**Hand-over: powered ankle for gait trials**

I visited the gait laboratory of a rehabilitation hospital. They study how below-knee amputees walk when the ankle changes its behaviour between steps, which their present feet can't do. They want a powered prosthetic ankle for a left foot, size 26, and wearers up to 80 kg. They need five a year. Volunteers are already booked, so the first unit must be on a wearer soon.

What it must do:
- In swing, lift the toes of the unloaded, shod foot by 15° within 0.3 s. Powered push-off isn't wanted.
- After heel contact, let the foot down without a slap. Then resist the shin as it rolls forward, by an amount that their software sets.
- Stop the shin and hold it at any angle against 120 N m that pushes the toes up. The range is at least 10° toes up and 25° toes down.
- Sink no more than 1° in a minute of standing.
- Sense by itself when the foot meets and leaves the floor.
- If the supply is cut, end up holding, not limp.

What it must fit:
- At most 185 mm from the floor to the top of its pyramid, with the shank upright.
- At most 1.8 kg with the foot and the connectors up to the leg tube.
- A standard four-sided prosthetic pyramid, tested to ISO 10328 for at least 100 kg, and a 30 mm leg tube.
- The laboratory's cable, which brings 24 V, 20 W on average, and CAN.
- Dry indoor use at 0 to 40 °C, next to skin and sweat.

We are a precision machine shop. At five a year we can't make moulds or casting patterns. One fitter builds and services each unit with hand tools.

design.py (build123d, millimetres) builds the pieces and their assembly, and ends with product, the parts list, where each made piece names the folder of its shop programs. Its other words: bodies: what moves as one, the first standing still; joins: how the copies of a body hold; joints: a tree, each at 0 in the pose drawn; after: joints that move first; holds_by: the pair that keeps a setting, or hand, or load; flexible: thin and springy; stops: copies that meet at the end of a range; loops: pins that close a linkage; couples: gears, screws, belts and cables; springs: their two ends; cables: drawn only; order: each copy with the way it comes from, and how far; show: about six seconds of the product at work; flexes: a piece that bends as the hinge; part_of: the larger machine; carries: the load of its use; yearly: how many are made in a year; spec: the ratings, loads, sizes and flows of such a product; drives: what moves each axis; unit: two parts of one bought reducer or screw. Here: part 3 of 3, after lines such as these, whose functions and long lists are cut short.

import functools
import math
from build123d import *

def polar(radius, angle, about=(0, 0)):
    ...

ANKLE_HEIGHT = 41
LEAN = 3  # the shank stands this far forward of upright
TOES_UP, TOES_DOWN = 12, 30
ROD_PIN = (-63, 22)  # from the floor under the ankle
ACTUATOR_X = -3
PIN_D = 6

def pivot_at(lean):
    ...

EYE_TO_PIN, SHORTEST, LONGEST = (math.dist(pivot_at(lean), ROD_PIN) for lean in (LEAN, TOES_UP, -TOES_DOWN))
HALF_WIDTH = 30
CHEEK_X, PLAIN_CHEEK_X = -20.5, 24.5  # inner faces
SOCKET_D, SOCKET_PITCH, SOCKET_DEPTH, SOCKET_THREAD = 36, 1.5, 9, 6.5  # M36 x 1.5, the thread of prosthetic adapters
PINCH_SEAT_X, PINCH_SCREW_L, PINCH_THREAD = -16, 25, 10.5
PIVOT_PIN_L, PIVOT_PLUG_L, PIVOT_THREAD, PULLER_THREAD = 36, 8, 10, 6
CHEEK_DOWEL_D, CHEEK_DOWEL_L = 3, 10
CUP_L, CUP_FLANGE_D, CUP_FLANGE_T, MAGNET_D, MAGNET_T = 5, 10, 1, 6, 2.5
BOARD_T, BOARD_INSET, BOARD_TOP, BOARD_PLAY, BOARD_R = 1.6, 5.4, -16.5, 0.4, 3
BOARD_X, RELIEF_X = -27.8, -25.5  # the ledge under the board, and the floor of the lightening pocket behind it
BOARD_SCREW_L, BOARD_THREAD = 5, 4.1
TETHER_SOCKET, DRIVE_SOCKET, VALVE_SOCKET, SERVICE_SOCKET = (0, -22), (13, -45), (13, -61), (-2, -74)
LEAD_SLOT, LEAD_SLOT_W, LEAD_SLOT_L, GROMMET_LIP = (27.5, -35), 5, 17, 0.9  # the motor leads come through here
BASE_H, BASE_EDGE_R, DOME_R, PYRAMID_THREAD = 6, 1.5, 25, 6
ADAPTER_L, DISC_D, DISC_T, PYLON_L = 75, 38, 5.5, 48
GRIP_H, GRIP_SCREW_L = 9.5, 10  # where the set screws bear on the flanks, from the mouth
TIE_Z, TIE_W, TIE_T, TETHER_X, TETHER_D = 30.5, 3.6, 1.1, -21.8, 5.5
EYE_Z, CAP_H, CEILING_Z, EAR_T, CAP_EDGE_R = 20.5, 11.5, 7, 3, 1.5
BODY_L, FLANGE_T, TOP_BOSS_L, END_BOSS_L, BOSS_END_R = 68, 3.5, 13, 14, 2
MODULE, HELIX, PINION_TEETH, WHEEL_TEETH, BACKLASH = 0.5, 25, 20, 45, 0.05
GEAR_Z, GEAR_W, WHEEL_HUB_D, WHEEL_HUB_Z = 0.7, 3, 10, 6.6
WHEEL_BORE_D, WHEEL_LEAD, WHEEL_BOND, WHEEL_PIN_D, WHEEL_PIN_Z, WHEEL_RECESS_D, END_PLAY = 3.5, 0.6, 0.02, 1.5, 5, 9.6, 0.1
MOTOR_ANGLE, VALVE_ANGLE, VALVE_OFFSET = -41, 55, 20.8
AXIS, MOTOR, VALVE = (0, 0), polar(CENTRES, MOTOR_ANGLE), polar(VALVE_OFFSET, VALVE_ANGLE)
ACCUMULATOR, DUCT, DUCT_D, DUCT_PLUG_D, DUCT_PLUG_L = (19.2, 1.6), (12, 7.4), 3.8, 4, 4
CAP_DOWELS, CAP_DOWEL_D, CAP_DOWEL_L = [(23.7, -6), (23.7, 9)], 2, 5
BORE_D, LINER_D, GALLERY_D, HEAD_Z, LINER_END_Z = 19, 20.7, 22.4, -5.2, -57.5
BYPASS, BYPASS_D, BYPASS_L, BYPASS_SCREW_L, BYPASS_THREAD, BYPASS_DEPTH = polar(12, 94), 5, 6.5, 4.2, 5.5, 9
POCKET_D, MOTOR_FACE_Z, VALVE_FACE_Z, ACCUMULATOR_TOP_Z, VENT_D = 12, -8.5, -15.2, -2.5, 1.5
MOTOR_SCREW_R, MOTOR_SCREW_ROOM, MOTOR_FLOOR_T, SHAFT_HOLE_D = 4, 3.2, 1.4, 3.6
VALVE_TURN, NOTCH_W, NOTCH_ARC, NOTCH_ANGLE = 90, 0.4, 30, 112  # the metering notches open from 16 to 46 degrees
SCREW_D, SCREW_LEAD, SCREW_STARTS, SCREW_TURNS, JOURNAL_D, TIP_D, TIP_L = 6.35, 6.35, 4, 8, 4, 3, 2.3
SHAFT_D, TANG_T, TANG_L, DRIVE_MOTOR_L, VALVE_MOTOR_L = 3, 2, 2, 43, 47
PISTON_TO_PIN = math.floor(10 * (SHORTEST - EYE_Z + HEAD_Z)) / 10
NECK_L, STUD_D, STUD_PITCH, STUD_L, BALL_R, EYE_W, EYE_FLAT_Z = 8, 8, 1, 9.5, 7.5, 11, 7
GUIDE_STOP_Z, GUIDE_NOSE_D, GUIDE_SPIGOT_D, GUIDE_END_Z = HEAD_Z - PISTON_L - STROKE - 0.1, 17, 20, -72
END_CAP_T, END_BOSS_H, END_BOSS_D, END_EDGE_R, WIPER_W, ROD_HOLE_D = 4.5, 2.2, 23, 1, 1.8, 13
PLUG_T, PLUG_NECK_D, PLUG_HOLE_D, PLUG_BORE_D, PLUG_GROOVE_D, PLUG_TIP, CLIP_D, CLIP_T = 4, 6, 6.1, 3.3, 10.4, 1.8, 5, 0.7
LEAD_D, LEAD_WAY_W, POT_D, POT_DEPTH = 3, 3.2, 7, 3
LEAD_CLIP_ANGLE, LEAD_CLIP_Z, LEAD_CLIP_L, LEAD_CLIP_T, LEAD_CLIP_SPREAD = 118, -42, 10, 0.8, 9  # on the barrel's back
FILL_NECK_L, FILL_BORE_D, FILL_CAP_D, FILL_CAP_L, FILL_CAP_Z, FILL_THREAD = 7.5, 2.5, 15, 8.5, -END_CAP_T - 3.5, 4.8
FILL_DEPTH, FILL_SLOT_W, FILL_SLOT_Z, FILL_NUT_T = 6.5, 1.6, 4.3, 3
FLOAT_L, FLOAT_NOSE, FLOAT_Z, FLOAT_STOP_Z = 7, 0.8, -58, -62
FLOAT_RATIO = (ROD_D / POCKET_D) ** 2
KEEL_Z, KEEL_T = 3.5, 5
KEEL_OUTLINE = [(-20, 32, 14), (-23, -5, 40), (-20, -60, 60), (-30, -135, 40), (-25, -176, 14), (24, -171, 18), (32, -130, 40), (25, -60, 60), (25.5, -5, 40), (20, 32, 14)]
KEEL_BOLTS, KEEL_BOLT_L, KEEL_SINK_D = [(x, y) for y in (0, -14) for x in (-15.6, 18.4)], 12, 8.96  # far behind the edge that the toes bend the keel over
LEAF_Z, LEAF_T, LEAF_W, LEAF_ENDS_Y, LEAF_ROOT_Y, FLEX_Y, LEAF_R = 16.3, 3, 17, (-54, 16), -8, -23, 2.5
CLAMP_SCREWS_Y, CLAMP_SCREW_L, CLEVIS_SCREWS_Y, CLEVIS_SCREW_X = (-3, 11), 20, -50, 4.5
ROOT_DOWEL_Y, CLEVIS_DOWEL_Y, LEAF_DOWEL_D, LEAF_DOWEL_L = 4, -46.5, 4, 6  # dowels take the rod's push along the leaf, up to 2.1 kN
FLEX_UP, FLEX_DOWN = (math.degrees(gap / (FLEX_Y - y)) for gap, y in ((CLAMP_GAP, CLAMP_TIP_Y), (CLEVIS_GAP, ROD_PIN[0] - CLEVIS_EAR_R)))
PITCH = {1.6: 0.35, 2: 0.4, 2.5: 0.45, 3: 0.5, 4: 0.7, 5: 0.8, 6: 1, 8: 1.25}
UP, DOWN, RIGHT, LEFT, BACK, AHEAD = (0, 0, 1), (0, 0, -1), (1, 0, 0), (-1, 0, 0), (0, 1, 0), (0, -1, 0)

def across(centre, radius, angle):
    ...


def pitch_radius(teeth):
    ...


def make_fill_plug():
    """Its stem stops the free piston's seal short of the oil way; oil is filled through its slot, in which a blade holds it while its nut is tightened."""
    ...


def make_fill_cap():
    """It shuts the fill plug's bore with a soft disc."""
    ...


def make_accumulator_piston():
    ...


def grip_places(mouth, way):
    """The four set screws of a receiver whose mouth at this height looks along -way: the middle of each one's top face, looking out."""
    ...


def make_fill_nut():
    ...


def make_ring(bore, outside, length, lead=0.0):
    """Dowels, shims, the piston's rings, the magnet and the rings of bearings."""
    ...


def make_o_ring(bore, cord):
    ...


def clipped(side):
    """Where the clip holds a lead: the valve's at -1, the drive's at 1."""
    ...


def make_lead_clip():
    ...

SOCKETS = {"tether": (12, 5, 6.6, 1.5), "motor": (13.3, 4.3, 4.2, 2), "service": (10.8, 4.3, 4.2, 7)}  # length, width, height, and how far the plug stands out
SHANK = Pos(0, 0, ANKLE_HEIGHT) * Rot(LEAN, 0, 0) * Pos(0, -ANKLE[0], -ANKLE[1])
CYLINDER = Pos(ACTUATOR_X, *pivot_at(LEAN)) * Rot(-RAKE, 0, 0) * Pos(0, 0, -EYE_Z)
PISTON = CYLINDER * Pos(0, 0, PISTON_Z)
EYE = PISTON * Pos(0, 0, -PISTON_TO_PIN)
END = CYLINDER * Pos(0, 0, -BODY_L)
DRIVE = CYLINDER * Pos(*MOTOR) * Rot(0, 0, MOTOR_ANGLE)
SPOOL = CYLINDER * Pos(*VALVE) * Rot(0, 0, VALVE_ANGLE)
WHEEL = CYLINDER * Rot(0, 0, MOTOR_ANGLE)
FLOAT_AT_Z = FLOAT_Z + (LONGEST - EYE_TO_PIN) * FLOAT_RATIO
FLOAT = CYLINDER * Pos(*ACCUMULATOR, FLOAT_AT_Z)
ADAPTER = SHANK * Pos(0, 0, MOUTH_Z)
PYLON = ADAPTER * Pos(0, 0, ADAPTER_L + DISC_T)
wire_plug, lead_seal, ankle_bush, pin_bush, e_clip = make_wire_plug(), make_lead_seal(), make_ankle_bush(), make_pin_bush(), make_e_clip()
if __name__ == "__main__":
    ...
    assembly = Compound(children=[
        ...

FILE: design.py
        *[END * Pos(*p) * wire_plug for p in (MOTOR, VALVE)],  # Wire plug
        *[END * Pos(*p) * lead_seal for p in (MOTOR, VALVE)],  # Lead seal
        CYLINDER * Pos(0, 0, LEAD_CLIP_Z) * make_lead_clip(),  # Lead clip-1
        *[END * Pos(*p, -END_CAP_T - 0.075 - CLIP_T) * Rot(0, 0, turn + 180) * e_clip for p, turn in ((MOTOR, MOTOR_ANGLE), (VALVE, VALVE_ANGLE))],  # Plug clip
        END * Pos(*ACCUMULATOR) * make_fill_plug(),  # Fill plug-1
        END * Pos(*ACCUMULATOR, -END_CAP_T - FILL_NUT_T) * make_fill_nut(),  # Fill nut-1
        END * Pos(*ACCUMULATOR, FILL_CAP_Z) * make_fill_cap(),  # Fill cap-1
        END * Pos(*ACCUMULATOR, FILL_CAP_Z - FILL_DEPTH) * make_ring(0, 4.5, 3),  # Fill seal-1
        FLOAT * make_accumulator_piston(),  # Accumulator piston-1
        *[place * make_o_ring(10, 1) for place in [END * Pos(*p, PLUG_T / 2 - 0.2) for p in (MOTOR, VALVE, ACCUMULATOR)] + [FLOAT * Pos(0, 0, FLOAT_L / 2)]],  # Pocket seal
    ])


# ---------------------------------------------------------------- product
def at(place, *point):
    return [round(v, 3) for v in (place * Pos(*point)).position]


def way(place, direction):
    return [round(v, 5) for v in (place * Pos(*direction)).position - place.position]


def copies(name, count):
    return [f"{name}-{k + 1}" for k in range(count)]


def made(name, material, finish, **more):
    return {name: {"folder": name.lower().replace(" ", "_"), "material": material, "finish": finish, **more}}


def thread(d, start, end, male=False, pitch=None):
    return {"male": male, "d": d, "pitch": pitch or PITCH[d], "from": list(start), "to": list(end)}


def put(names, direction=None, travel=30, **more):
    return {"put": [names] if isinstance(names, str) else names, **({"from": list(direction), "travel": travel} if direction else {}), **more}


def sealed(name, piece, *seals):
    return {"group": name, "steps": [put(piece), put(list(seals), in_place="opened")]}


def bearing(name):
    return [f"{name} outer-1", f"{name} inner-1"]


def on_actuator(*points):
    return [["cylinder", at(CYLINDER, *p[:3]), *([way(CYLINDER, p[3])] if p[3:] else [])] for p in points]


def on_shank(*points):
    return [["shank", at(SHANK, *p[:3]), *([way(SHANK, p[3])] if p[3:] else [])] for p in points]


def plug_top(kind):
    return BOARD_X - BOARD_T - sum(SOCKETS[kind][2:])


def motor_lead(centre, start_z, loop, side, z):
    """From the motor through its plug, round a loop that keeps ahead of the cheeks' edges over the whole range, through the clip, and in a slack bow to the cheek's slot at height z."""
    held = [(*clipped(side), LEAD_CLIP_Z + end * LEAD_CLIP_L / 2, UP) for end in (-1, 1)]
    return {"d": LEAD_D, "finish": "#c4c8d0 plastic", "through": on_actuator((*centre, start_z, DOWN), (*centre, PLUG_END_Z, DOWN), *loop, *held)
            + on_shank((ACTUATOR_X, LEAD_SLOT[0] - 8, z - 8), (CHEEK_X + 1, LEAD_SLOT[0], z, LEFT), (SHEATH_END_X, LEAD_SLOT[0], z, LEFT))}


def cores(z, socket):
    """Its eight cores from there to the poles of its plug."""
    ways = [(polar(1, 45 * k, (LEAD_SLOT[0], z)), (socket[0], socket[1] + 1.25 * (k - 3.5))) for k in range(8)]
    return [{"d": 0.7, "finish": "black plastic", "through": on_shank((SHEATH_END_X, *a, LEFT), (plug_top("motor") - 4.5, (a[0] + b[0]) / 2 - 1, (a[1] + b[1]) / 2), (plug_top("motor"), *b, RIGHT))}
            for k, (a, b) in enumerate(ways)]


def from_tether(dx, dy):
    """Where a core leaves the tether's jacket."""
    return (*(TETHER_END + (dx, dy, 0)), tuple(-TETHER_WAY))


def pose(lean, spring):
    return {"ankle": lean, "spring": spring, "accumulator": round((EYE_TO_PIN - math.dist(pivot_at(LEAN + lean), ROD_PIN)) * FLOAT_RATIO, 1)}


ALLOY, SATIN, BLACK, BRONZE, STAINLESS, HARD, TITANIUM = "aluminium 7075-T6", "aluminium", "black anodised", "phosphor bronze", "stainless steel 303", "stainless steel 420", "titanium grade 5"
OUT, IN, RISE, SINK = way(CYLINDER, DOWN), way(CYLINDER, UP), way(SHANK, UP), way(SHANK, DOWN)
DRIVE_LEAD_Z, VALVE_LEAD_Z = LEAD_SLOT[1] + 5, LEAD_SLOT[1] - 5
DRIVE_LOOP = [(10, -12.5, -82.5), (0, -15.5, -85), (-8.5, -17.5, -80), (-17, -20.5, -77), (-24, -23, -70.5), (-25.5, -19.5, -61), (-22.5, -11.5, -57.5), (-20, -5.5, -60), (-16.5, 2.5, -65.5), (-13, 10.5, -64), (-10.5, 14.5, -56)]
VALVE_LOOP = [(14, 16, -80.5), (22.5, 10.5, -83.5), (29, 5.5, -80), (34.5, -5.5, -80.5), (33, -14, -77.5), (33, -18, -68), (32, -14, -60.5), (30, -5.5, -58.5), (28.5, 2.5, -62), (26.5, 10, -67.5), (24, 18.5, -70.5),
              (17.5, 25.5, -71), (9, 27.5, -67), (1.5, 23.5, -62), (-3.5, 18.5, -56)]
SHEATH_END_X, TETHER_END, TETHER_WAY = -HALF_WIDTH - 3.5, Vector(-37, -10, -10), Vector(0.38, 0.22, 1)
PLUG_END_Z = -BODY_L - END_CAP_T - PLUG_TIP
ROD_END_Z = NECK_L - PISTON_TO_PIN
MOTOR_THREADS = [thread(1.6, (*p, 0), (*p, -3.5)) for p in across(AXIS, MOTOR_SCREW_R, 90)]
DRIVE_UNIT = "brushless motor 12 mm, 24 V 10 W, Hall sensors, with 16:1 planetary gearhead, tang on the shaft"
VALVE_UNIT = "brushless motor 12 mm, 24 V 10 W, Hall sensors, with 64:1 planetary gearhead, tang on the shaft"
SCREW_SET = "lead screw 6.35 x 6.35, four starts, journals turned, polished and cross-drilled, with flanged bronze nut with two flats"
PYLON_UNIT = "prosthetic tube adapter 30 mm with pyramid receiver"
LOCKED = {"Foot bracket-1": copies("Keel bolt", 4) + copies("Clamp screw", 2) + copies("Ankle pin screw", 2), "Clevis-1": copies("Clevis screw", 2), "Board cheek-1": copies("Cheek screw", 2) + copies("Board screw", 4),
          "Frame-1": ["Pivot screw-1", "Pyramid-1", "Pyramid lock screw-1"], "Double receiver-1": copies("Receiver screw", 8), "Pylon-1": copies("Receiver screw", 12)[8:],
          "Actuator body-1": [*copies("Cap screw", 4), *copies("End screw", 4), "Check valve-1"], "Drive motor-1": copies("Motor screw", 2), "Valve motor-1": copies("Motor screw", 4)[2:],
          "Piston-1": [*copies("Nut screw", 2), "Rod eye-1"], "Rod eye-1": ["Rod pin screw-1"], "Fill plug-1": ["Fill nut-1"]}


def receiver_threads(places):
    return [thread(8, at(p, 0, 0, 1.5), at(p, 0, 0, -4.5)) for p in places]


def o_ring(size):
    return {"bought": f"ORING {size}", "material": "rubber NBR"}


product = {
    "name": "Semi-powered ankle prosthesis",
    "yearly": 5,
    "pieces": {
        **made("Foot bracket", ALLOY, BLACK),
        **made("Series spring", "spring steel", "blackened steel"),
        **made("Spring clamp", ALLOY, BLACK),
        **made("Clevis", "alloy steel 42CrMo4", "blackened steel"),
        **made("Pin bush", BRONZE, "bronze"),
        **made("Ankle pin", HARD, "stainless steel"),
        **made("Magnet cup", "brass C360", "brass"),
        **made("Frame", ALLOY, SATIN, threads=[thread(SOCKET_D, (0, 0, 0), (0, 0, -SOCKET_THREAD), pitch=SOCKET_PITCH)]),
        **made("Board cheek", ALLOY, SATIN),
        **made("Ankle bush", BRONZE, "bronze"),
        **made("Control board", "FR4", "#14142a plastic"),  # lacquered, but for its sockets
        **made("Actuator body", ALLOY, SATIN),
        **made("Gear cap", ALLOY, SATIN),
        **made("Screw bush", BRONZE, "bronze"),
        **made("Wheel", "brass C360", "brass"),
        **made("Pinion", "alloy steel 42CrMo4", "steel"),
        **made("Valve sleeve", HARD, "stainless steel"),
        **made("Valve spool", HARD, "stainless steel"),
        **made("Liner", STAINLESS, "stainless steel"),
        **made("Piston", ALLOY, "dark grey anodised", threads=[thread(STUD_D, (0, 0, ROD_END_Z), (0, 0, ROD_END_Z + STUD_L + 1.5), pitch=STUD_PITCH)]),
        **made("Rod eye", STAINLESS, "stainless steel", threads=[thread(STUD_D, (0, 0, NECK_L + 1.5), (0, 0, NECK_L + STUD_L), True, STUD_PITCH)]),
        **made("Rod pin", HARD, "stainless steel"),
        **made("Rod guide", BRONZE, "bronze"),
        **made("End cap", ALLOY, SATIN),
        **made("Wire plug", ALLOY, SATIN),
        **made("Fill plug", ALLOY, SATIN, threads=[thread(PLUG_NECK_D, (0, 0, -END_CAP_T - FILL_NECK_L), (0, 0, -END_CAP_T + 1), True)]),
        **made("Fill cap", ALLOY, "#62666e anodised", threads=[thread(PLUG_NECK_D, (0, 0, 0), (0, 0, -FILL_THREAD))]),
        **made("Accumulator piston", "acetal (POM)", "white plastic"),
        "Foot shell": {"bought": "prosthetic foot shell, left, size 26, soft polyurethane", "material": "TPU", "finish": "#b89a68 rubber", "grams": 220},  # its rim and instep are trimmed with a knife
        "Keel": {"bought": "low-profile carbon foot plate with tapered toe and heel, size 26", "material": "carbon fibre", "finish": "#18181a plastic", "grams": 72},  # drilled through the bracket
        "Pyramid": {"bought": "prosthetic screw-in pyramid adapter M36 x 1.5 with a plain end, tested to ISO 10328 for 125 kg", "material": TITANIUM, "finish": "titanium", "grams": 67,
                    "threads": [thread(SOCKET_D, (0, 0, -PYRAMID_THREAD), (0, 0, 0), True, SOCKET_PITCH)]},
        "Double receiver": {"bought": "prosthetic double pyramid receiver 75 mm", "material": TITANIUM, "finish": "titanium", "grams": 95, "threads": receiver_threads(grip_places(0, 1) + grip_places(ADAPTER_L, -1))},
        "Double pyramid": {"bought": "prosthetic double pyramid adapter", "material": TITANIUM, "finish": "titanium", "grams": 55},
        "Pylon": {"bought": PYLON_UNIT, "material": TITANIUM, "finish": "titanium", "grams": 60, "threads": receiver_threads(grip_places(0, 1))},
        "Pylon tube": {"bought": PYLON_UNIT, "material": ALLOY, "finish": SATIN, "grams": 20},
        "Tape": {"bought": "PVC tape 19 mm", "material": "PVC", "finish": "#0f3a34 plastic", "grams": 1, "flexible": True},
        "Cable tie": {"bought": "cable tie 3.6 x 150", "material": "PA6", "finish": "#12804a plastic", "grams": 1, "flexible": True},
        "Drive motor": {"bought": DRIVE_UNIT, "material": "stainless steel 304", "finish": "blackened steel", "grams": 25, "threads": MOTOR_THREADS},
        "Drive motor shaft": {"bought": DRIVE_UNIT, "material": "stainless steel 304", "finish": "steel", "grams": 0.5},
        "Valve motor": {"bought": VALVE_UNIT, "material": "stainless steel 304", "finish": "blackened steel", "grams": 28, "threads": MOTOR_THREADS},
        "Valve motor shaft": {"bought": VALVE_UNIT, "material": "stainless steel 304", "finish": "steel", "grams": 0.5},
        "Lead screw": {"bought": SCREW_SET, "material": STAINLESS, "finish": "stainless steel", "grams": 12},
        "Lead nut": {"bought": SCREW_SET, "material": BRONZE, "finish": "bronze", "grams": 5},
        **{f"Top bearing {part}": {"bought": "BEARING 683"} for part in ("outer", "inner")},
        **{f"{name} {part}": {"bought": kind, "material": "bearing steel 100Cr6", "finish": "steel", "grams": grams * share} for part, share in (("outer", 0.7), ("inner", 0.3))
           for name, kind, grams in (("Eye bearing", "needle roller bearing NKI 6/12, 6 x 16 x 12", 12), ("Screw bearing", "thrust ball bearing F4-9M, 4 x 9 x 4, 640 N static", 1.2), ("Pinion bearing", "miniature ball bearing MR126ZZ, 6 x 12 x 4", 1.7),
                                     ("Thrust bearing", "thrust ball bearing F3-8M, 3 x 8 x 3.5, 590 N static", 0.9))},

        "Check valve": {"bought": "screw-in ball check valve M5, opens at 5 bar, holds 210 bar", "material": STAINLESS, "finish": "stainless steel", "grams": 0.6,
                        "threads": [thread(BYPASS_D, (0, 0, -BYPASS_SCREW_L), (0, 0, 0), True)]},
        **{f"{name} {part}": {"bought": kind, "material": "PA6", "finish": finish, "grams": 0.5} for part in ("socket", "plug")
           for name, kind, finish in (("Tether", "keyed connector, 4 poles, 2 mm, 2 A", "#b8a070 plastic"), ("Motor", "keyed connector, 8 poles, 1.25 mm, 1 A", "black plastic"), ("Service", "keyed connector, 6 poles, 1.25 mm, with blanking plug", "#6a7a76 plastic"))},
        "Encoder magnet": {"bought": f"MAGNET {MAGNET_D}x{MAGNET_T}"},  # magnetised across its diameter
        "Keel bolt": {"bought": f"ISO10642 M4x{KEEL_BOLT_L}"},
        "Clamp screw": {"bought": f"ISO4762 M5x{CLAMP_SCREW_L}"},
        "Clevis screw": {"bought": "ISO7380 M3x6"},
        "Cheek screw": {"bought": "ISO4762 M4x16"},
        "Board screw": {"bought": f"ISO4762 M2x{BOARD_SCREW_L}"},
        "Cap screw": {"bought": "ISO4762 M2.5x10"},  # class 12.9: they yield at 12 MPa under the gear cap, which sees less than 1
        "End screw": {"bought": "ISO4762 M2.5x10"},
        "Motor screw": {"bought": "ISO4762 M1.6x4"},
        "Nut screw": {"bought": "ISO4762 M1.6x4"},
        "Ankle pin screw": {"bought": "ISO4026 M4x4"},
        "Duct plug": {"bought": f"ISO2338 {DUCT_PLUG_D}x{DUCT_PLUG_L}"},  # pressed in with sealant; the end cap backs it
        "Pivot screw": {"bought": f"ISO4026 M8x{PIVOT_PLUG_L}", "finish": "stainless steel"},
        "Pyramid lock screw": {"bought": f"ISO4762 M4x{PINCH_SCREW_L}"},
        "Fill nut": {"bought": f"ISO4035 M{PLUG_NECK_D}", "finish": "stainless steel"},
        "Receiver screw": {"bought": f"ISO4026 M8x{GRIP_SCREW_L}", "finish": "stainless steel"},
        "Wheel pin": {"bought": f"coiled spring pin ISO 8748 {WHEEL_PIN_D} x {WHEEL_HUB_D}, 1.9 kN in double shear", "material": "spring steel", "finish": "steel", "grams": 0.1},
        "Rod pin screw": {"bought": "ISO4026 M3x4"},
        "Cheek dowel": {"bought": f"ISO2338 {CHEEK_DOWEL_D}x{CHEEK_DOWEL_L}"},
        "Leaf dowel": {"bought": f"ISO2338 {LEAF_DOWEL_D}x{LEAF_DOWEL_L}"},
        "Cap dowel": {"bought": f"ISO2338 {CAP_DOWEL_D}x{CAP_DOWEL_L}"},
        "Valve stop pin": {"bought": f"ISO2338 {CAP_DOWEL_D}x{CAP_DOWEL_L}"},
        "Pivot pin": {"bought": f"hardened pull dowel DIN 7979 {PIN_D} x {PIVOT_PIN_L}", "material": "bearing steel 100Cr6", "finish": "steel", "grams": 7},
        "Pivot shim": {"bought": "shim ring DIN 988 6 x 12 x 0.5", "material": "spring steel", "finish": "steel", "grams": 0.3},
        "Screw shim": {"bought": "shim ring DIN 988 4 x 8 x 0.2", "material": "spring steel", "finish": "steel", "grams": 0.06},
        "Guide band": {"bought": "PTFE guide strip 2.5 x 1.55, cut for a 19 mm bore", "material": "PTFE", "finish": "#5a4a38 plastic", "grams": 0.5, "flexible": True},
        "Piston seal": {"bought": "PTFE glide ring for a 19 mm bore, 2.2 mm groove", "material": "PTFE", "finish": "#2a6a6a plastic", "grams": 0.25, "flexible": True},
        "Screw seal": {"bought": "spring-energised PTFE rotary seal 4 x 6 x 1.4, 200 bar", "material": "PTFE", "finish": "black plastic", "grams": 0.03, "flexible": True},
        "Lead seal": {"bought": "oil-proof potting epoxy", "material": "resin", "finish": "black plastic", "grams": 0.15},
        "Lead clip": {"bought": "self-adhesive clip for two 3 mm cables", "material": "PA6", "finish": "black plastic", "grams": 0.3, "flexible": True},
        "Plug clip": {"bought": "DIN6799 5"},
        "Cap seal": {"bought": "O-ring 42 x 1 NBR", "material": "rubber NBR", "finish": "black rubber", "grams": 0.2},
        "Lead grommet": {"bought": "split oval grommet for a 5 x 17 slot", "material": "rubber NBR", "finish": "black rubber", "grams": 0.5},
        "Fill seal": {"bought": "NBR disc 4.5 x 3", "material": "rubber NBR", "finish": "black rubber", "grams": 0.1},
        "Sleeve seal": o_ring("11x1"), "Liner seal": o_ring("20.5x1"),  # 90 Shore A: they hold the lock's pressure over gaps of 0.02 mm
        "Seal energiser": o_ring("14x1.8"), "Guide seal": o_ring("19.5x1.5"), "Rod seal": o_ring("12.5x1.5"),
        "Pocket seal": o_ring("10x1"),  # 50 Shore A, so that the free piston follows the oil's suction
    },
    "bodies": {
        "foot": ["Foot shell-1"],
        "clevis": ["Clevis-1", *copies("Pin bush", 2), *copies("Clevis screw", 2), "Leaf dowel-2"],
        "shank": ["Frame-1", "Board cheek-1", *copies("Cheek screw", 2), *copies("Cheek dowel", 2), *copies("Ankle bush", 2), "Lead grommet-1", "Pivot pin-1", "Pivot screw-1", *copies("Pivot shim", 2), "Eye bearing inner-1",
                  "Pyramid-1", "Pyramid lock screw-1", "Double receiver-1", "Double pyramid-1", "Pylon-1", "Pylon tube-1", *copies("Receiver screw", 12), "Tape-1", "Cable tie-1", "Control board-1", *copies("Board screw", 4),
                  "Tether socket-1", "Tether plug-1", *copies("Motor socket", 2), *copies("Motor plug", 2), "Service socket-1", "Service plug-1"],
        "cylinder": ["Actuator body-1", "Gear cap-1", "Cap seal-1", *copies("Cap dowel", 2), *copies("Cap screw", 4), "Valve stop pin-1", "Eye bearing outer-1", "Top bearing outer-1", "Thrust bearing outer-1", "Screw bearing outer-1", "Screw seal-1", "Screw bush-1",
                     "Pinion bearing outer-1", "Drive motor-1", "Valve motor-1", *copies("Motor screw", 4), "Valve sleeve-1", *copies("Sleeve seal", 3), "Duct plug-1", "Check valve-1", "Liner-1", "Liner seal-1", "Rod guide-1",
                     "Guide seal-1", *copies("Rod seal", 2), "End cap-1", *copies("End screw", 4), *copies("Wire plug", 2), *copies("Lead seal", 2), *copies("Plug clip", 2), "Lead clip-1",
                     "Fill plug-1", "Fill nut-1", "Fill cap-1", "Fill seal-1", *copies("Pocket seal", 3)],
        "piston": ["Piston-1", "Piston seal-1", "Seal energiser-1", "Guide band-1", "Lead nut-1", *copies("Nut screw", 2), "Rod eye-1", "Rod pin-1", "Rod pin screw-1"],
        "screw": ["Lead screw-1", "Screw shim-1", "Wheel-1", "Wheel pin-1", "Screw bearing inner-1", "Thrust bearing inner-1"],
        "pinion": ["Pinion-1", "Drive motor shaft-1", "Pinion bearing inner-1", "Top bearing inner-1"],
        "spool": ["Valve spool-1", "Valve motor shaft-1"],
        "accumulator": ["Accumulator piston-1", "Pocket seal-4"],
    },
    "joins": [
        ["Foot shell-1", "Keel-1", "snap"],
        *[[bush, "Clevis-1", "press"] for bush in copies("Pin bush", 2)],
        ["Leaf dowel-1", "Foot bracket-1", "press"], ["Leaf dowel-2", "Clevis-1", "press"],
        ["Pyramid-1", "Frame-1", "clamp"], ["Pylon tube-1", "Pylon-1", "glue"],
        *[[f"Lead seal-{k}", f"Wire plug-{k}", "glue"] for k in (1, 2)], ["Lead clip-1", "Actuator body-1", "glue"],
        ["Magnet cup-1", "Ankle pin-1", "glue"], ["Encoder magnet-1", "Magnet cup-1", "glue"],
        ["Ankle bush-1", "Board cheek-1", "press"], ["Ankle bush-2", "Frame-1", "press"],  # each pair of bushes is reamed in line once it is in
        *[[dowel, "Board cheek-1", "press"] for dowel in copies("Cheek dowel", 2)],
        *[[dowel, "Actuator body-1", "press"] for dowel in [*copies("Cap dowel", 2), "Duct plug-1"]],
        *[[name, "Gear cap-1", "press"] for name in ["Eye bearing outer-1", "Top bearing outer-1", "Thrust bearing outer-1", "Valve stop pin-1"]],
        *[[name, "Actuator body-1", "press"] for name in ["Screw bush-1", "Screw bearing outer-1", "Pinion bearing outer-1"]],
        ["Wheel pin-1", "Wheel-1", "press"], ["Wheel pin-1", "Lead screw-1", "press"], ["Wheel-1", "Lead screw-1", "glue"],
        *[[socket, "Control board-1", "solder"] for socket in ["Tether socket-1", *copies("Motor socket", 2), "Service socket-1"]],
        *[[screw, piece, "glue"] for piece, screws in LOCKED.items() for screw in screws],  # medium threadlocker, which a key undoes, and which seals the check valve
        ["Tape-1", "Double receiver-1", "glue"], ["Cable tie-1", "Double receiver-1", "tie"],
    ],
    "joints": [
        {"name": "ankle", "type": "hinge", "on": "foot", "moves": "shank", "at": [0, 0, ANKLE_HEIGHT], "axis": RIGHT, "range": [-TOES_DOWN - LEAN, TOES_UP - LEAN], "after": {"spring": 0}},
        {"name": "upper pivot", "type": "hinge", "on": "shank", "moves": "cylinder", "at": at(CYLINDER, 0, 0, EYE_Z), "axis": RIGHT},
        {"name": "stroke", "type": "slide", "on": "cylinder", "moves": "piston", "at": at(PISTON, 0, 0, 0), "axis": OUT, "range": [SHORTEST - EYE_TO_PIN, LONGEST - EYE_TO_PIN], "after": {"spring": 0}},
        {"name": "screw", "type": "hinge", "on": "cylinder", "moves": "screw", "at": at(CYLINDER, 0, 0, 0), "axis": IN},
        {"name": "pinion", "type": "hinge", "on": "cylinder", "moves": "pinion", "at": at(DRIVE, 0, 0, 0), "axis": IN},
        {"name": "valve", "type": "hinge", "on": "cylinder", "moves": "spool", "at": at(SPOOL, 0, 0, 0), "axis": IN, "range": [0, VALVE_TURN]},
        # The oil that the rod displaces moves the free piston 1.12 mm for each mm of stroke
        {"name": "accumulator", "type": "slide", "on": "cylinder", "moves": "accumulator", "at": at(FLOAT, 0, 0, 0), "axis": IN, "range": [FLOAT_STOP_Z - FLOAT_AT_Z, ACCUMULATOR_TOP_Z - FLOAT_L - FLOAT_AT_Z], "holds_by": "load"},
        {"name": "spring", "type": "hinge", "on": "foot", "moves": "clevis", "at": [ACTUATOR_X, FLEX_Y, LEAF_Z + LEAF_T / 2], "axis": RIGHT, "range": [-FLEX_UP, FLEX_DOWN], "flexes": "Series spring-1"},
    ],
    "springs": [{"copy": "Series spring-1", "from": ["foot", [ACTUATOR_X, LEAF_ROOT_Y, LEAF_Z + LEAF_T / 2]], "to": ["clevis", [ACTUATOR_X, CLEVIS_SCREWS_Y, LEAF_Z + LEAF_T / 2]]}],
    "loops": [{"between": ["piston", "clevis"], "at": [ACTUATOR_X, *ROD_PIN], "axis": RIGHT}],
    "stops": [{"joint": "spring", "at": -FLEX_UP, "between": ["Clevis-1", "Spring clamp-1"]}, {"joint": "spring", "at": FLEX_DOWN, "between": ["Clevis-1", "Foot bracket-1"]},
              {"joint": "stroke", "at": SHORTEST - EYE_TO_PIN, "between": ["Piston-1", "Actuator body-1"]}, {"joint": "stroke", "at": LONGEST - EYE_TO_PIN, "between": ["Piston-1", "Rod guide-1"]},
              *({"joint": "valve", "at": end, "between": ["Valve spool-1", "Valve stop pin-1"]} for end in (0, VALVE_TURN))],
    "couples": [{"follows": "screw", "drive": "stroke", "ratio": 360 / SCREW_LEAD, "between": ["Lead screw-1", "Lead nut-1"], "unit": True},
                {"follows": "pinion", "drive": "screw", "ratio": -WHEEL_TEETH / PINION_TEETH, "between": ["Pinion-1", "Wheel-1"]}],
    # 2.2 mN m x 36, with gears and screw at 75% each, gives 44 N, and three times that at the peak. The seals take 17 N, and the rest acts on a 53 mm arm.
    # The brake is the shut valve. It locks 120 N m toes-up. Toes-down the rod side empties into the accumulator, against about 1.5 N m, but the head end takes in no oil:
    # the atmosphere pushes the piston back, and the next step meets the lock at the same angle. The check valve can shift the lock no further than 6 degrees toes-down.
    # In walking the valve stays open from swing to foot flat, so the head end fills: oil ways and free piston take 0.6 of its 1 bar at 85 degrees a second.
    # The drive brakes the heel strike to that speed: an 80 kg wearer needs 8 N m, and braking at 1 A holds back 235 N, 12 N m.
    "drives": [{"joint": "ankle", "by": ["Drive motor-1", "Drive motor shaft-1"], "rated": 1.4, "peak": 6.1, "speed": 85, "brake": True},
               {"joint": "valve", "by": ["Valve motor-1", "Valve motor shaft-1"], "rated": 0.09, "peak": 0.3, "speed": 1800}],
    # Rails: 24 V 2 A from the tether, through the fuse and a diode; a 29 V clamp burns what the back-driven motor feeds in. 5 V 0.3 A and 3.3 V 0.25 A are made on the board.
    # The operator's stop button opens the 24 V at the bench supply. That resets the drive's bridge, and the signal processor shuts the valve (0.2 J) from the reserve capacitors (0.4 J, or 0.26 J when low and aged).
    # Drive motor and valve motor: each a three-phase bridge of 2.5 A (1 A peak drawn), by its own eight-core lead: three phases, 5 V, ground, three Hall signals.
    # Ankle encoder and inertial sensor: on the board, by SPI. Commands: CAN, in the tether.
    "cables": [
        {"d": TETHER_D, "finish": "#a6c21e rubber", "through": on_shank((*TETHER_END, tuple(TETHER_WAY)), (-29.5, -5.5, 11), (TETHER_X, 0, TIE_Z + 1), (-21.5, 1.5, 50), (-21.5, 7, 70), (-21.5, 10, 100), (-21.5, 12, 137, UP))},
        *[{"d": 1.1, "finish": finish, "through": on_shank(from_tether(dx, dy), (-41.5, TETHER_SOCKET[0] + 0.6 * k - 5, -18), (plug_top("tether"), TETHER_SOCKET[0] + k, TETHER_SOCKET[1], RIGHT))}
          for k, dx, dy, finish in ((-3, 1.3, -0.8, "#d8d0d8 plastic"), (-1, 0, 0, "#c09a90 plastic"), (1, 1.3, 0.8, "black plastic"), (3, 0, 1.5, "#c8b030 plastic"))],
        motor_lead(MOTOR, MOTOR_FACE_Z - DRIVE_MOTOR_L, DRIVE_LOOP, 1, DRIVE_LEAD_Z), motor_lead(VALVE, VALVE_FACE_Z - VALVE_MOTOR_L, VALVE_LOOP, -1, VALVE_LEAD_Z),
        *cores(DRIVE_LEAD_Z, DRIVE_SOCKET), *cores(VALVE_LEAD_Z, VALVE_SOCKET),
        {"d": 1, "finish": "#d8d0d8 plastic", "through": on_shank(from_tether(0, -1.5), (-40, -15, -15), (-47, -22, -19), (-57, -27, -21))},
        {"d": 1, "finish": "#2a2a30 plastic", "through": on_shank((-57, -27, -21), (-66, -31, -24), (-77, -36, -30.5))},
        {"d": 1.8, "finish": "#d8d8dc plastic", "through": on_shank((-77, -36, -30.5), (-86, -40, -35))},
        {"d": 1.1, "finish": "#d8d0d8 plastic", "through": on_shank(from_tether(-1.3, -0.8), (-41.5, -15, -17), (-46, -21, -24), (-54, -26, -30))},
        {"d": 1, "finish": "#c09a90 plastic", "through": on_shank(from_tether(-1.3, 0.8), (-43, -12, -17), (-48, -14, -26))},
        {"d": 4, "finish": "#6e6258 plastic", "through": on_shank((-48, -14, -26), (-48.5, -14, -37), (-45.5, -14, -50))},
    ],
    "order": [
        {"group": "piston", "steps": [put("Piston-1"), put("Seal energiser-1", in_place="opened"), put(["Piston seal-1", "Guide band-1"], in_place="opened")]},
        sealed("sleeve", "Valve sleeve-1", *copies("Sleeve seal", 3)),
        sealed("guide", "Rod guide-1", "Guide seal-1", "Rod seal-1"),
        sealed("float", "Accumulator piston-1", "Pocket seal-4"),
        # Each motor's lead is potted in its wire plug and gets its connector on the bench, and the three stay one unit
        *[{"group": name, "steps": [put(f"Wire plug-{k}"), put(f"Lead seal-{k}", in_place="poured"), put(f"Pocket seal-{k}", in_place="opened")]} for k, name in ((1, "drive plug"), (2, "valve plug"))],
        sealed("fill plug", "Fill plug-1", "Pocket seal-3"),
        {"group": "screw", "steps": [put("Lead screw-1"), put("Screw shim-1", IN)]},
        {"group": "rod", "steps": [put("@piston"), put("Lead nut-1", IN), put(copies("Nut screw", 2), IN)]},
        {"group": "end cap", "steps": [put("End cap-1"), put("Rod seal-2", IN), put("@fill plug", IN), put("Fill nut-1", OUT)]},
        {"group": "gear cap", "steps": [put("Gear cap-1"), put(bearing("Eye bearing"), LEFT), put(bearing("Thrust bearing"), OUT), put(bearing("Top bearing"), OUT), put("Valve stop pin-1", OUT), put("Cap seal-1", OUT)]},
        {"group": "fill cap", "steps": [put("Fill cap-1"), put("Fill seal-1", IN)]},
        {"group": "actuator", "steps": [
            put("Actuator body-1"), put("Liner seal-1", in_place="opened"), put(["Drive motor-1", "Drive motor shaft-1"], OUT, 70), put(["Valve motor-1", "Valve motor shaft-1"], OUT, 70), put(copies("Motor screw", 4), IN),
            put("@drive plug", OUT), put("@valve plug", OUT), put("Check valve-1", IN), put(bearing("Pinion bearing"), IN),
            put("@screw", OUT, 85), put("Screw seal-1", IN), put("Screw bush-1", IN), put(bearing("Screw bearing"), IN), put("Pinion-1", IN),
            put("Wheel-1", IN, 15, lead=2 * math.pi * pitch_radius(WHEEL_TEETH) / math.tan(math.radians(HELIX)), at=at(CYLINDER, 0, 0, 0)), put("Wheel pin-1", way(WHEEL, LEFT)),
            put("@sleeve", IN), put("Valve spool-1", IN), put(copies("Cap dowel", 2), IN), put("@gear cap", IN), put(copies("Cap screw", 4), IN),
            put("Liner-1", OUT, 70), put("@rod", OUT, 70), put("@guide", OUT, 45), put("@float", OUT, 55), put("Duct plug-1", OUT), put("@end cap", OUT, 40), put(copies("End screw", 4), OUT),
            put("Plug clip-1", way(DRIVE, RIGHT), 15), put("Plug clip-2", way(SPOOL, RIGHT), 15), put("Rod eye-1", OUT), put("@fill cap", OUT), put("Lead clip-1", way(CYLINDER, (*polar(1, LEAD_CLIP_ANGLE), 0)))]},
        {"group": "board", "steps": [put("Control board-1"), put(["Tether socket-1", *copies("Motor socket", 2), "Service socket-1"], LEFT)]},
        {"group": "cheek", "steps": [put("Board cheek-1"), put("Ankle bush-1", RIGHT), put(copies("Cheek dowel", 2), RISE)]},
        {"group": "shank", "steps": [put("Frame-1"), put("Ankle bush-2", LEFT, 15), put("@cheek", SINK), put(copies("Cheek screw", 2), RISE), put("@actuator", OUT, 110), put(copies("Pivot shim", 2), RISE),
                                     put("Pivot pin-1", RIGHT, 50), put("Pivot screw-1", RIGHT), put("Pyramid-1", RISE), put("Pyramid lock screw-1", LEFT, 45), put("Lead grommet-1", LEFT)]},
        {"group": "clevis", "steps": [put("Clevis-1"), put("Pin bush-1", LEFT), put("Pin bush-2", RIGHT), put("Leaf dowel-2", UP), put("Series spring-1", UP), put(copies("Clevis screw", 2), UP)]},
        {"group": "ankle pin", "steps": [put("Ankle pin-1"), put("Magnet cup-1", LEFT), put("Encoder magnet-1", LEFT)]},
        {"group": "ankle", "steps": [put("Foot bracket-1"), put("Leaf dowel-1", UP, 45), put("@clevis", UP, 45), put("Spring clamp-1", UP, 45), put(copies("Clamp screw", 2), UP, 45), put("@shank", UP, 45), put("@ankle pin", RIGHT, 65),
                                     put(copies("Ankle pin screw", 2), BACK), put("Rod pin-1", LEFT, 35), put("Rod pin screw-1", way(EYE, AHEAD)), put("Keel-1", DOWN), put(copies("Keel bolt", 4), DOWN),
                                     put("@board", LEFT), put(copies("Board screw", 4), LEFT), put([*copies("Motor plug", 2), "Service plug-1"], LEFT)]},
        put("Foot shell-1"),
        put("@ankle", (0, math.cos(math.radians(15)), math.sin(math.radians(15))), 230, turn={"at": [0, KEEL_OUTLINE[4][1], KEEL_Z], "axis": RIGHT, "angle": 15}),
        put("Double receiver-1", RISE), *[put(f"Receiver screw-{k + 1}", way(ADAPTER * p, UP)) for k, p in enumerate(grip_places(0, 1))],
        put("Double pyramid-1", RISE), *[put(f"Receiver screw-{k + 5}", way(ADAPTER * p, UP)) for k, p in enumerate(grip_places(ADAPTER_L, -1))],
        put(["Pylon-1", "Pylon tube-1"], RISE), *[put(f"Receiver screw-{k + 9}", way(PYLON * p, UP)) for k, p in enumerate(grip_places(0, 1))],
        put("Tape-1", in_place="wound"), put("Tether plug-1", LEFT), put("Cable tie-1", in_place="tied"),
    ],
    "show": [{"move": {"valve": VALVE_TURN}, "seconds": 0.4}, {"move": pose(-28, -0.5), "seconds": 1.5}, {"move": {"valve": 35}, "seconds": 0.4}, {"move": pose(8, 1), "seconds": 1.9},
             {"move": {"valve": 0}, "seconds": 0.4}, {"light": True, "seconds": 0.4}, {"move": {"valve": VALVE_TURN}, "seconds": 0.4}, {"move": pose(0, 0), "seconds": 0.6}],
    "part_of": "below-knee prosthetic leg",
    "carries": [{"on": ["Pylon-1"], "newtons": 800}],
    "spec": {"grams": 1600, "volts": 24, "watts": 20, "loads": [{"joint": "ankle", "newton_metres": 120}],  # toes-up
             # 23 ml of ISO VG 10 oil, filled under vacuum with the rod in, and 1.1 ml drawn off again
             "flows": [{"of": "oil", "bar": 120, "in": at(CYLINDER, -6.5, 0, HEAD_Z - 3), "out": at(CYLINDER, -8, 0, GUIDE_STOP_Z + 3), "open": {"valve": VALVE_TURN}, "shut": {"valve": 0}, "bore": 1.5}]},
}
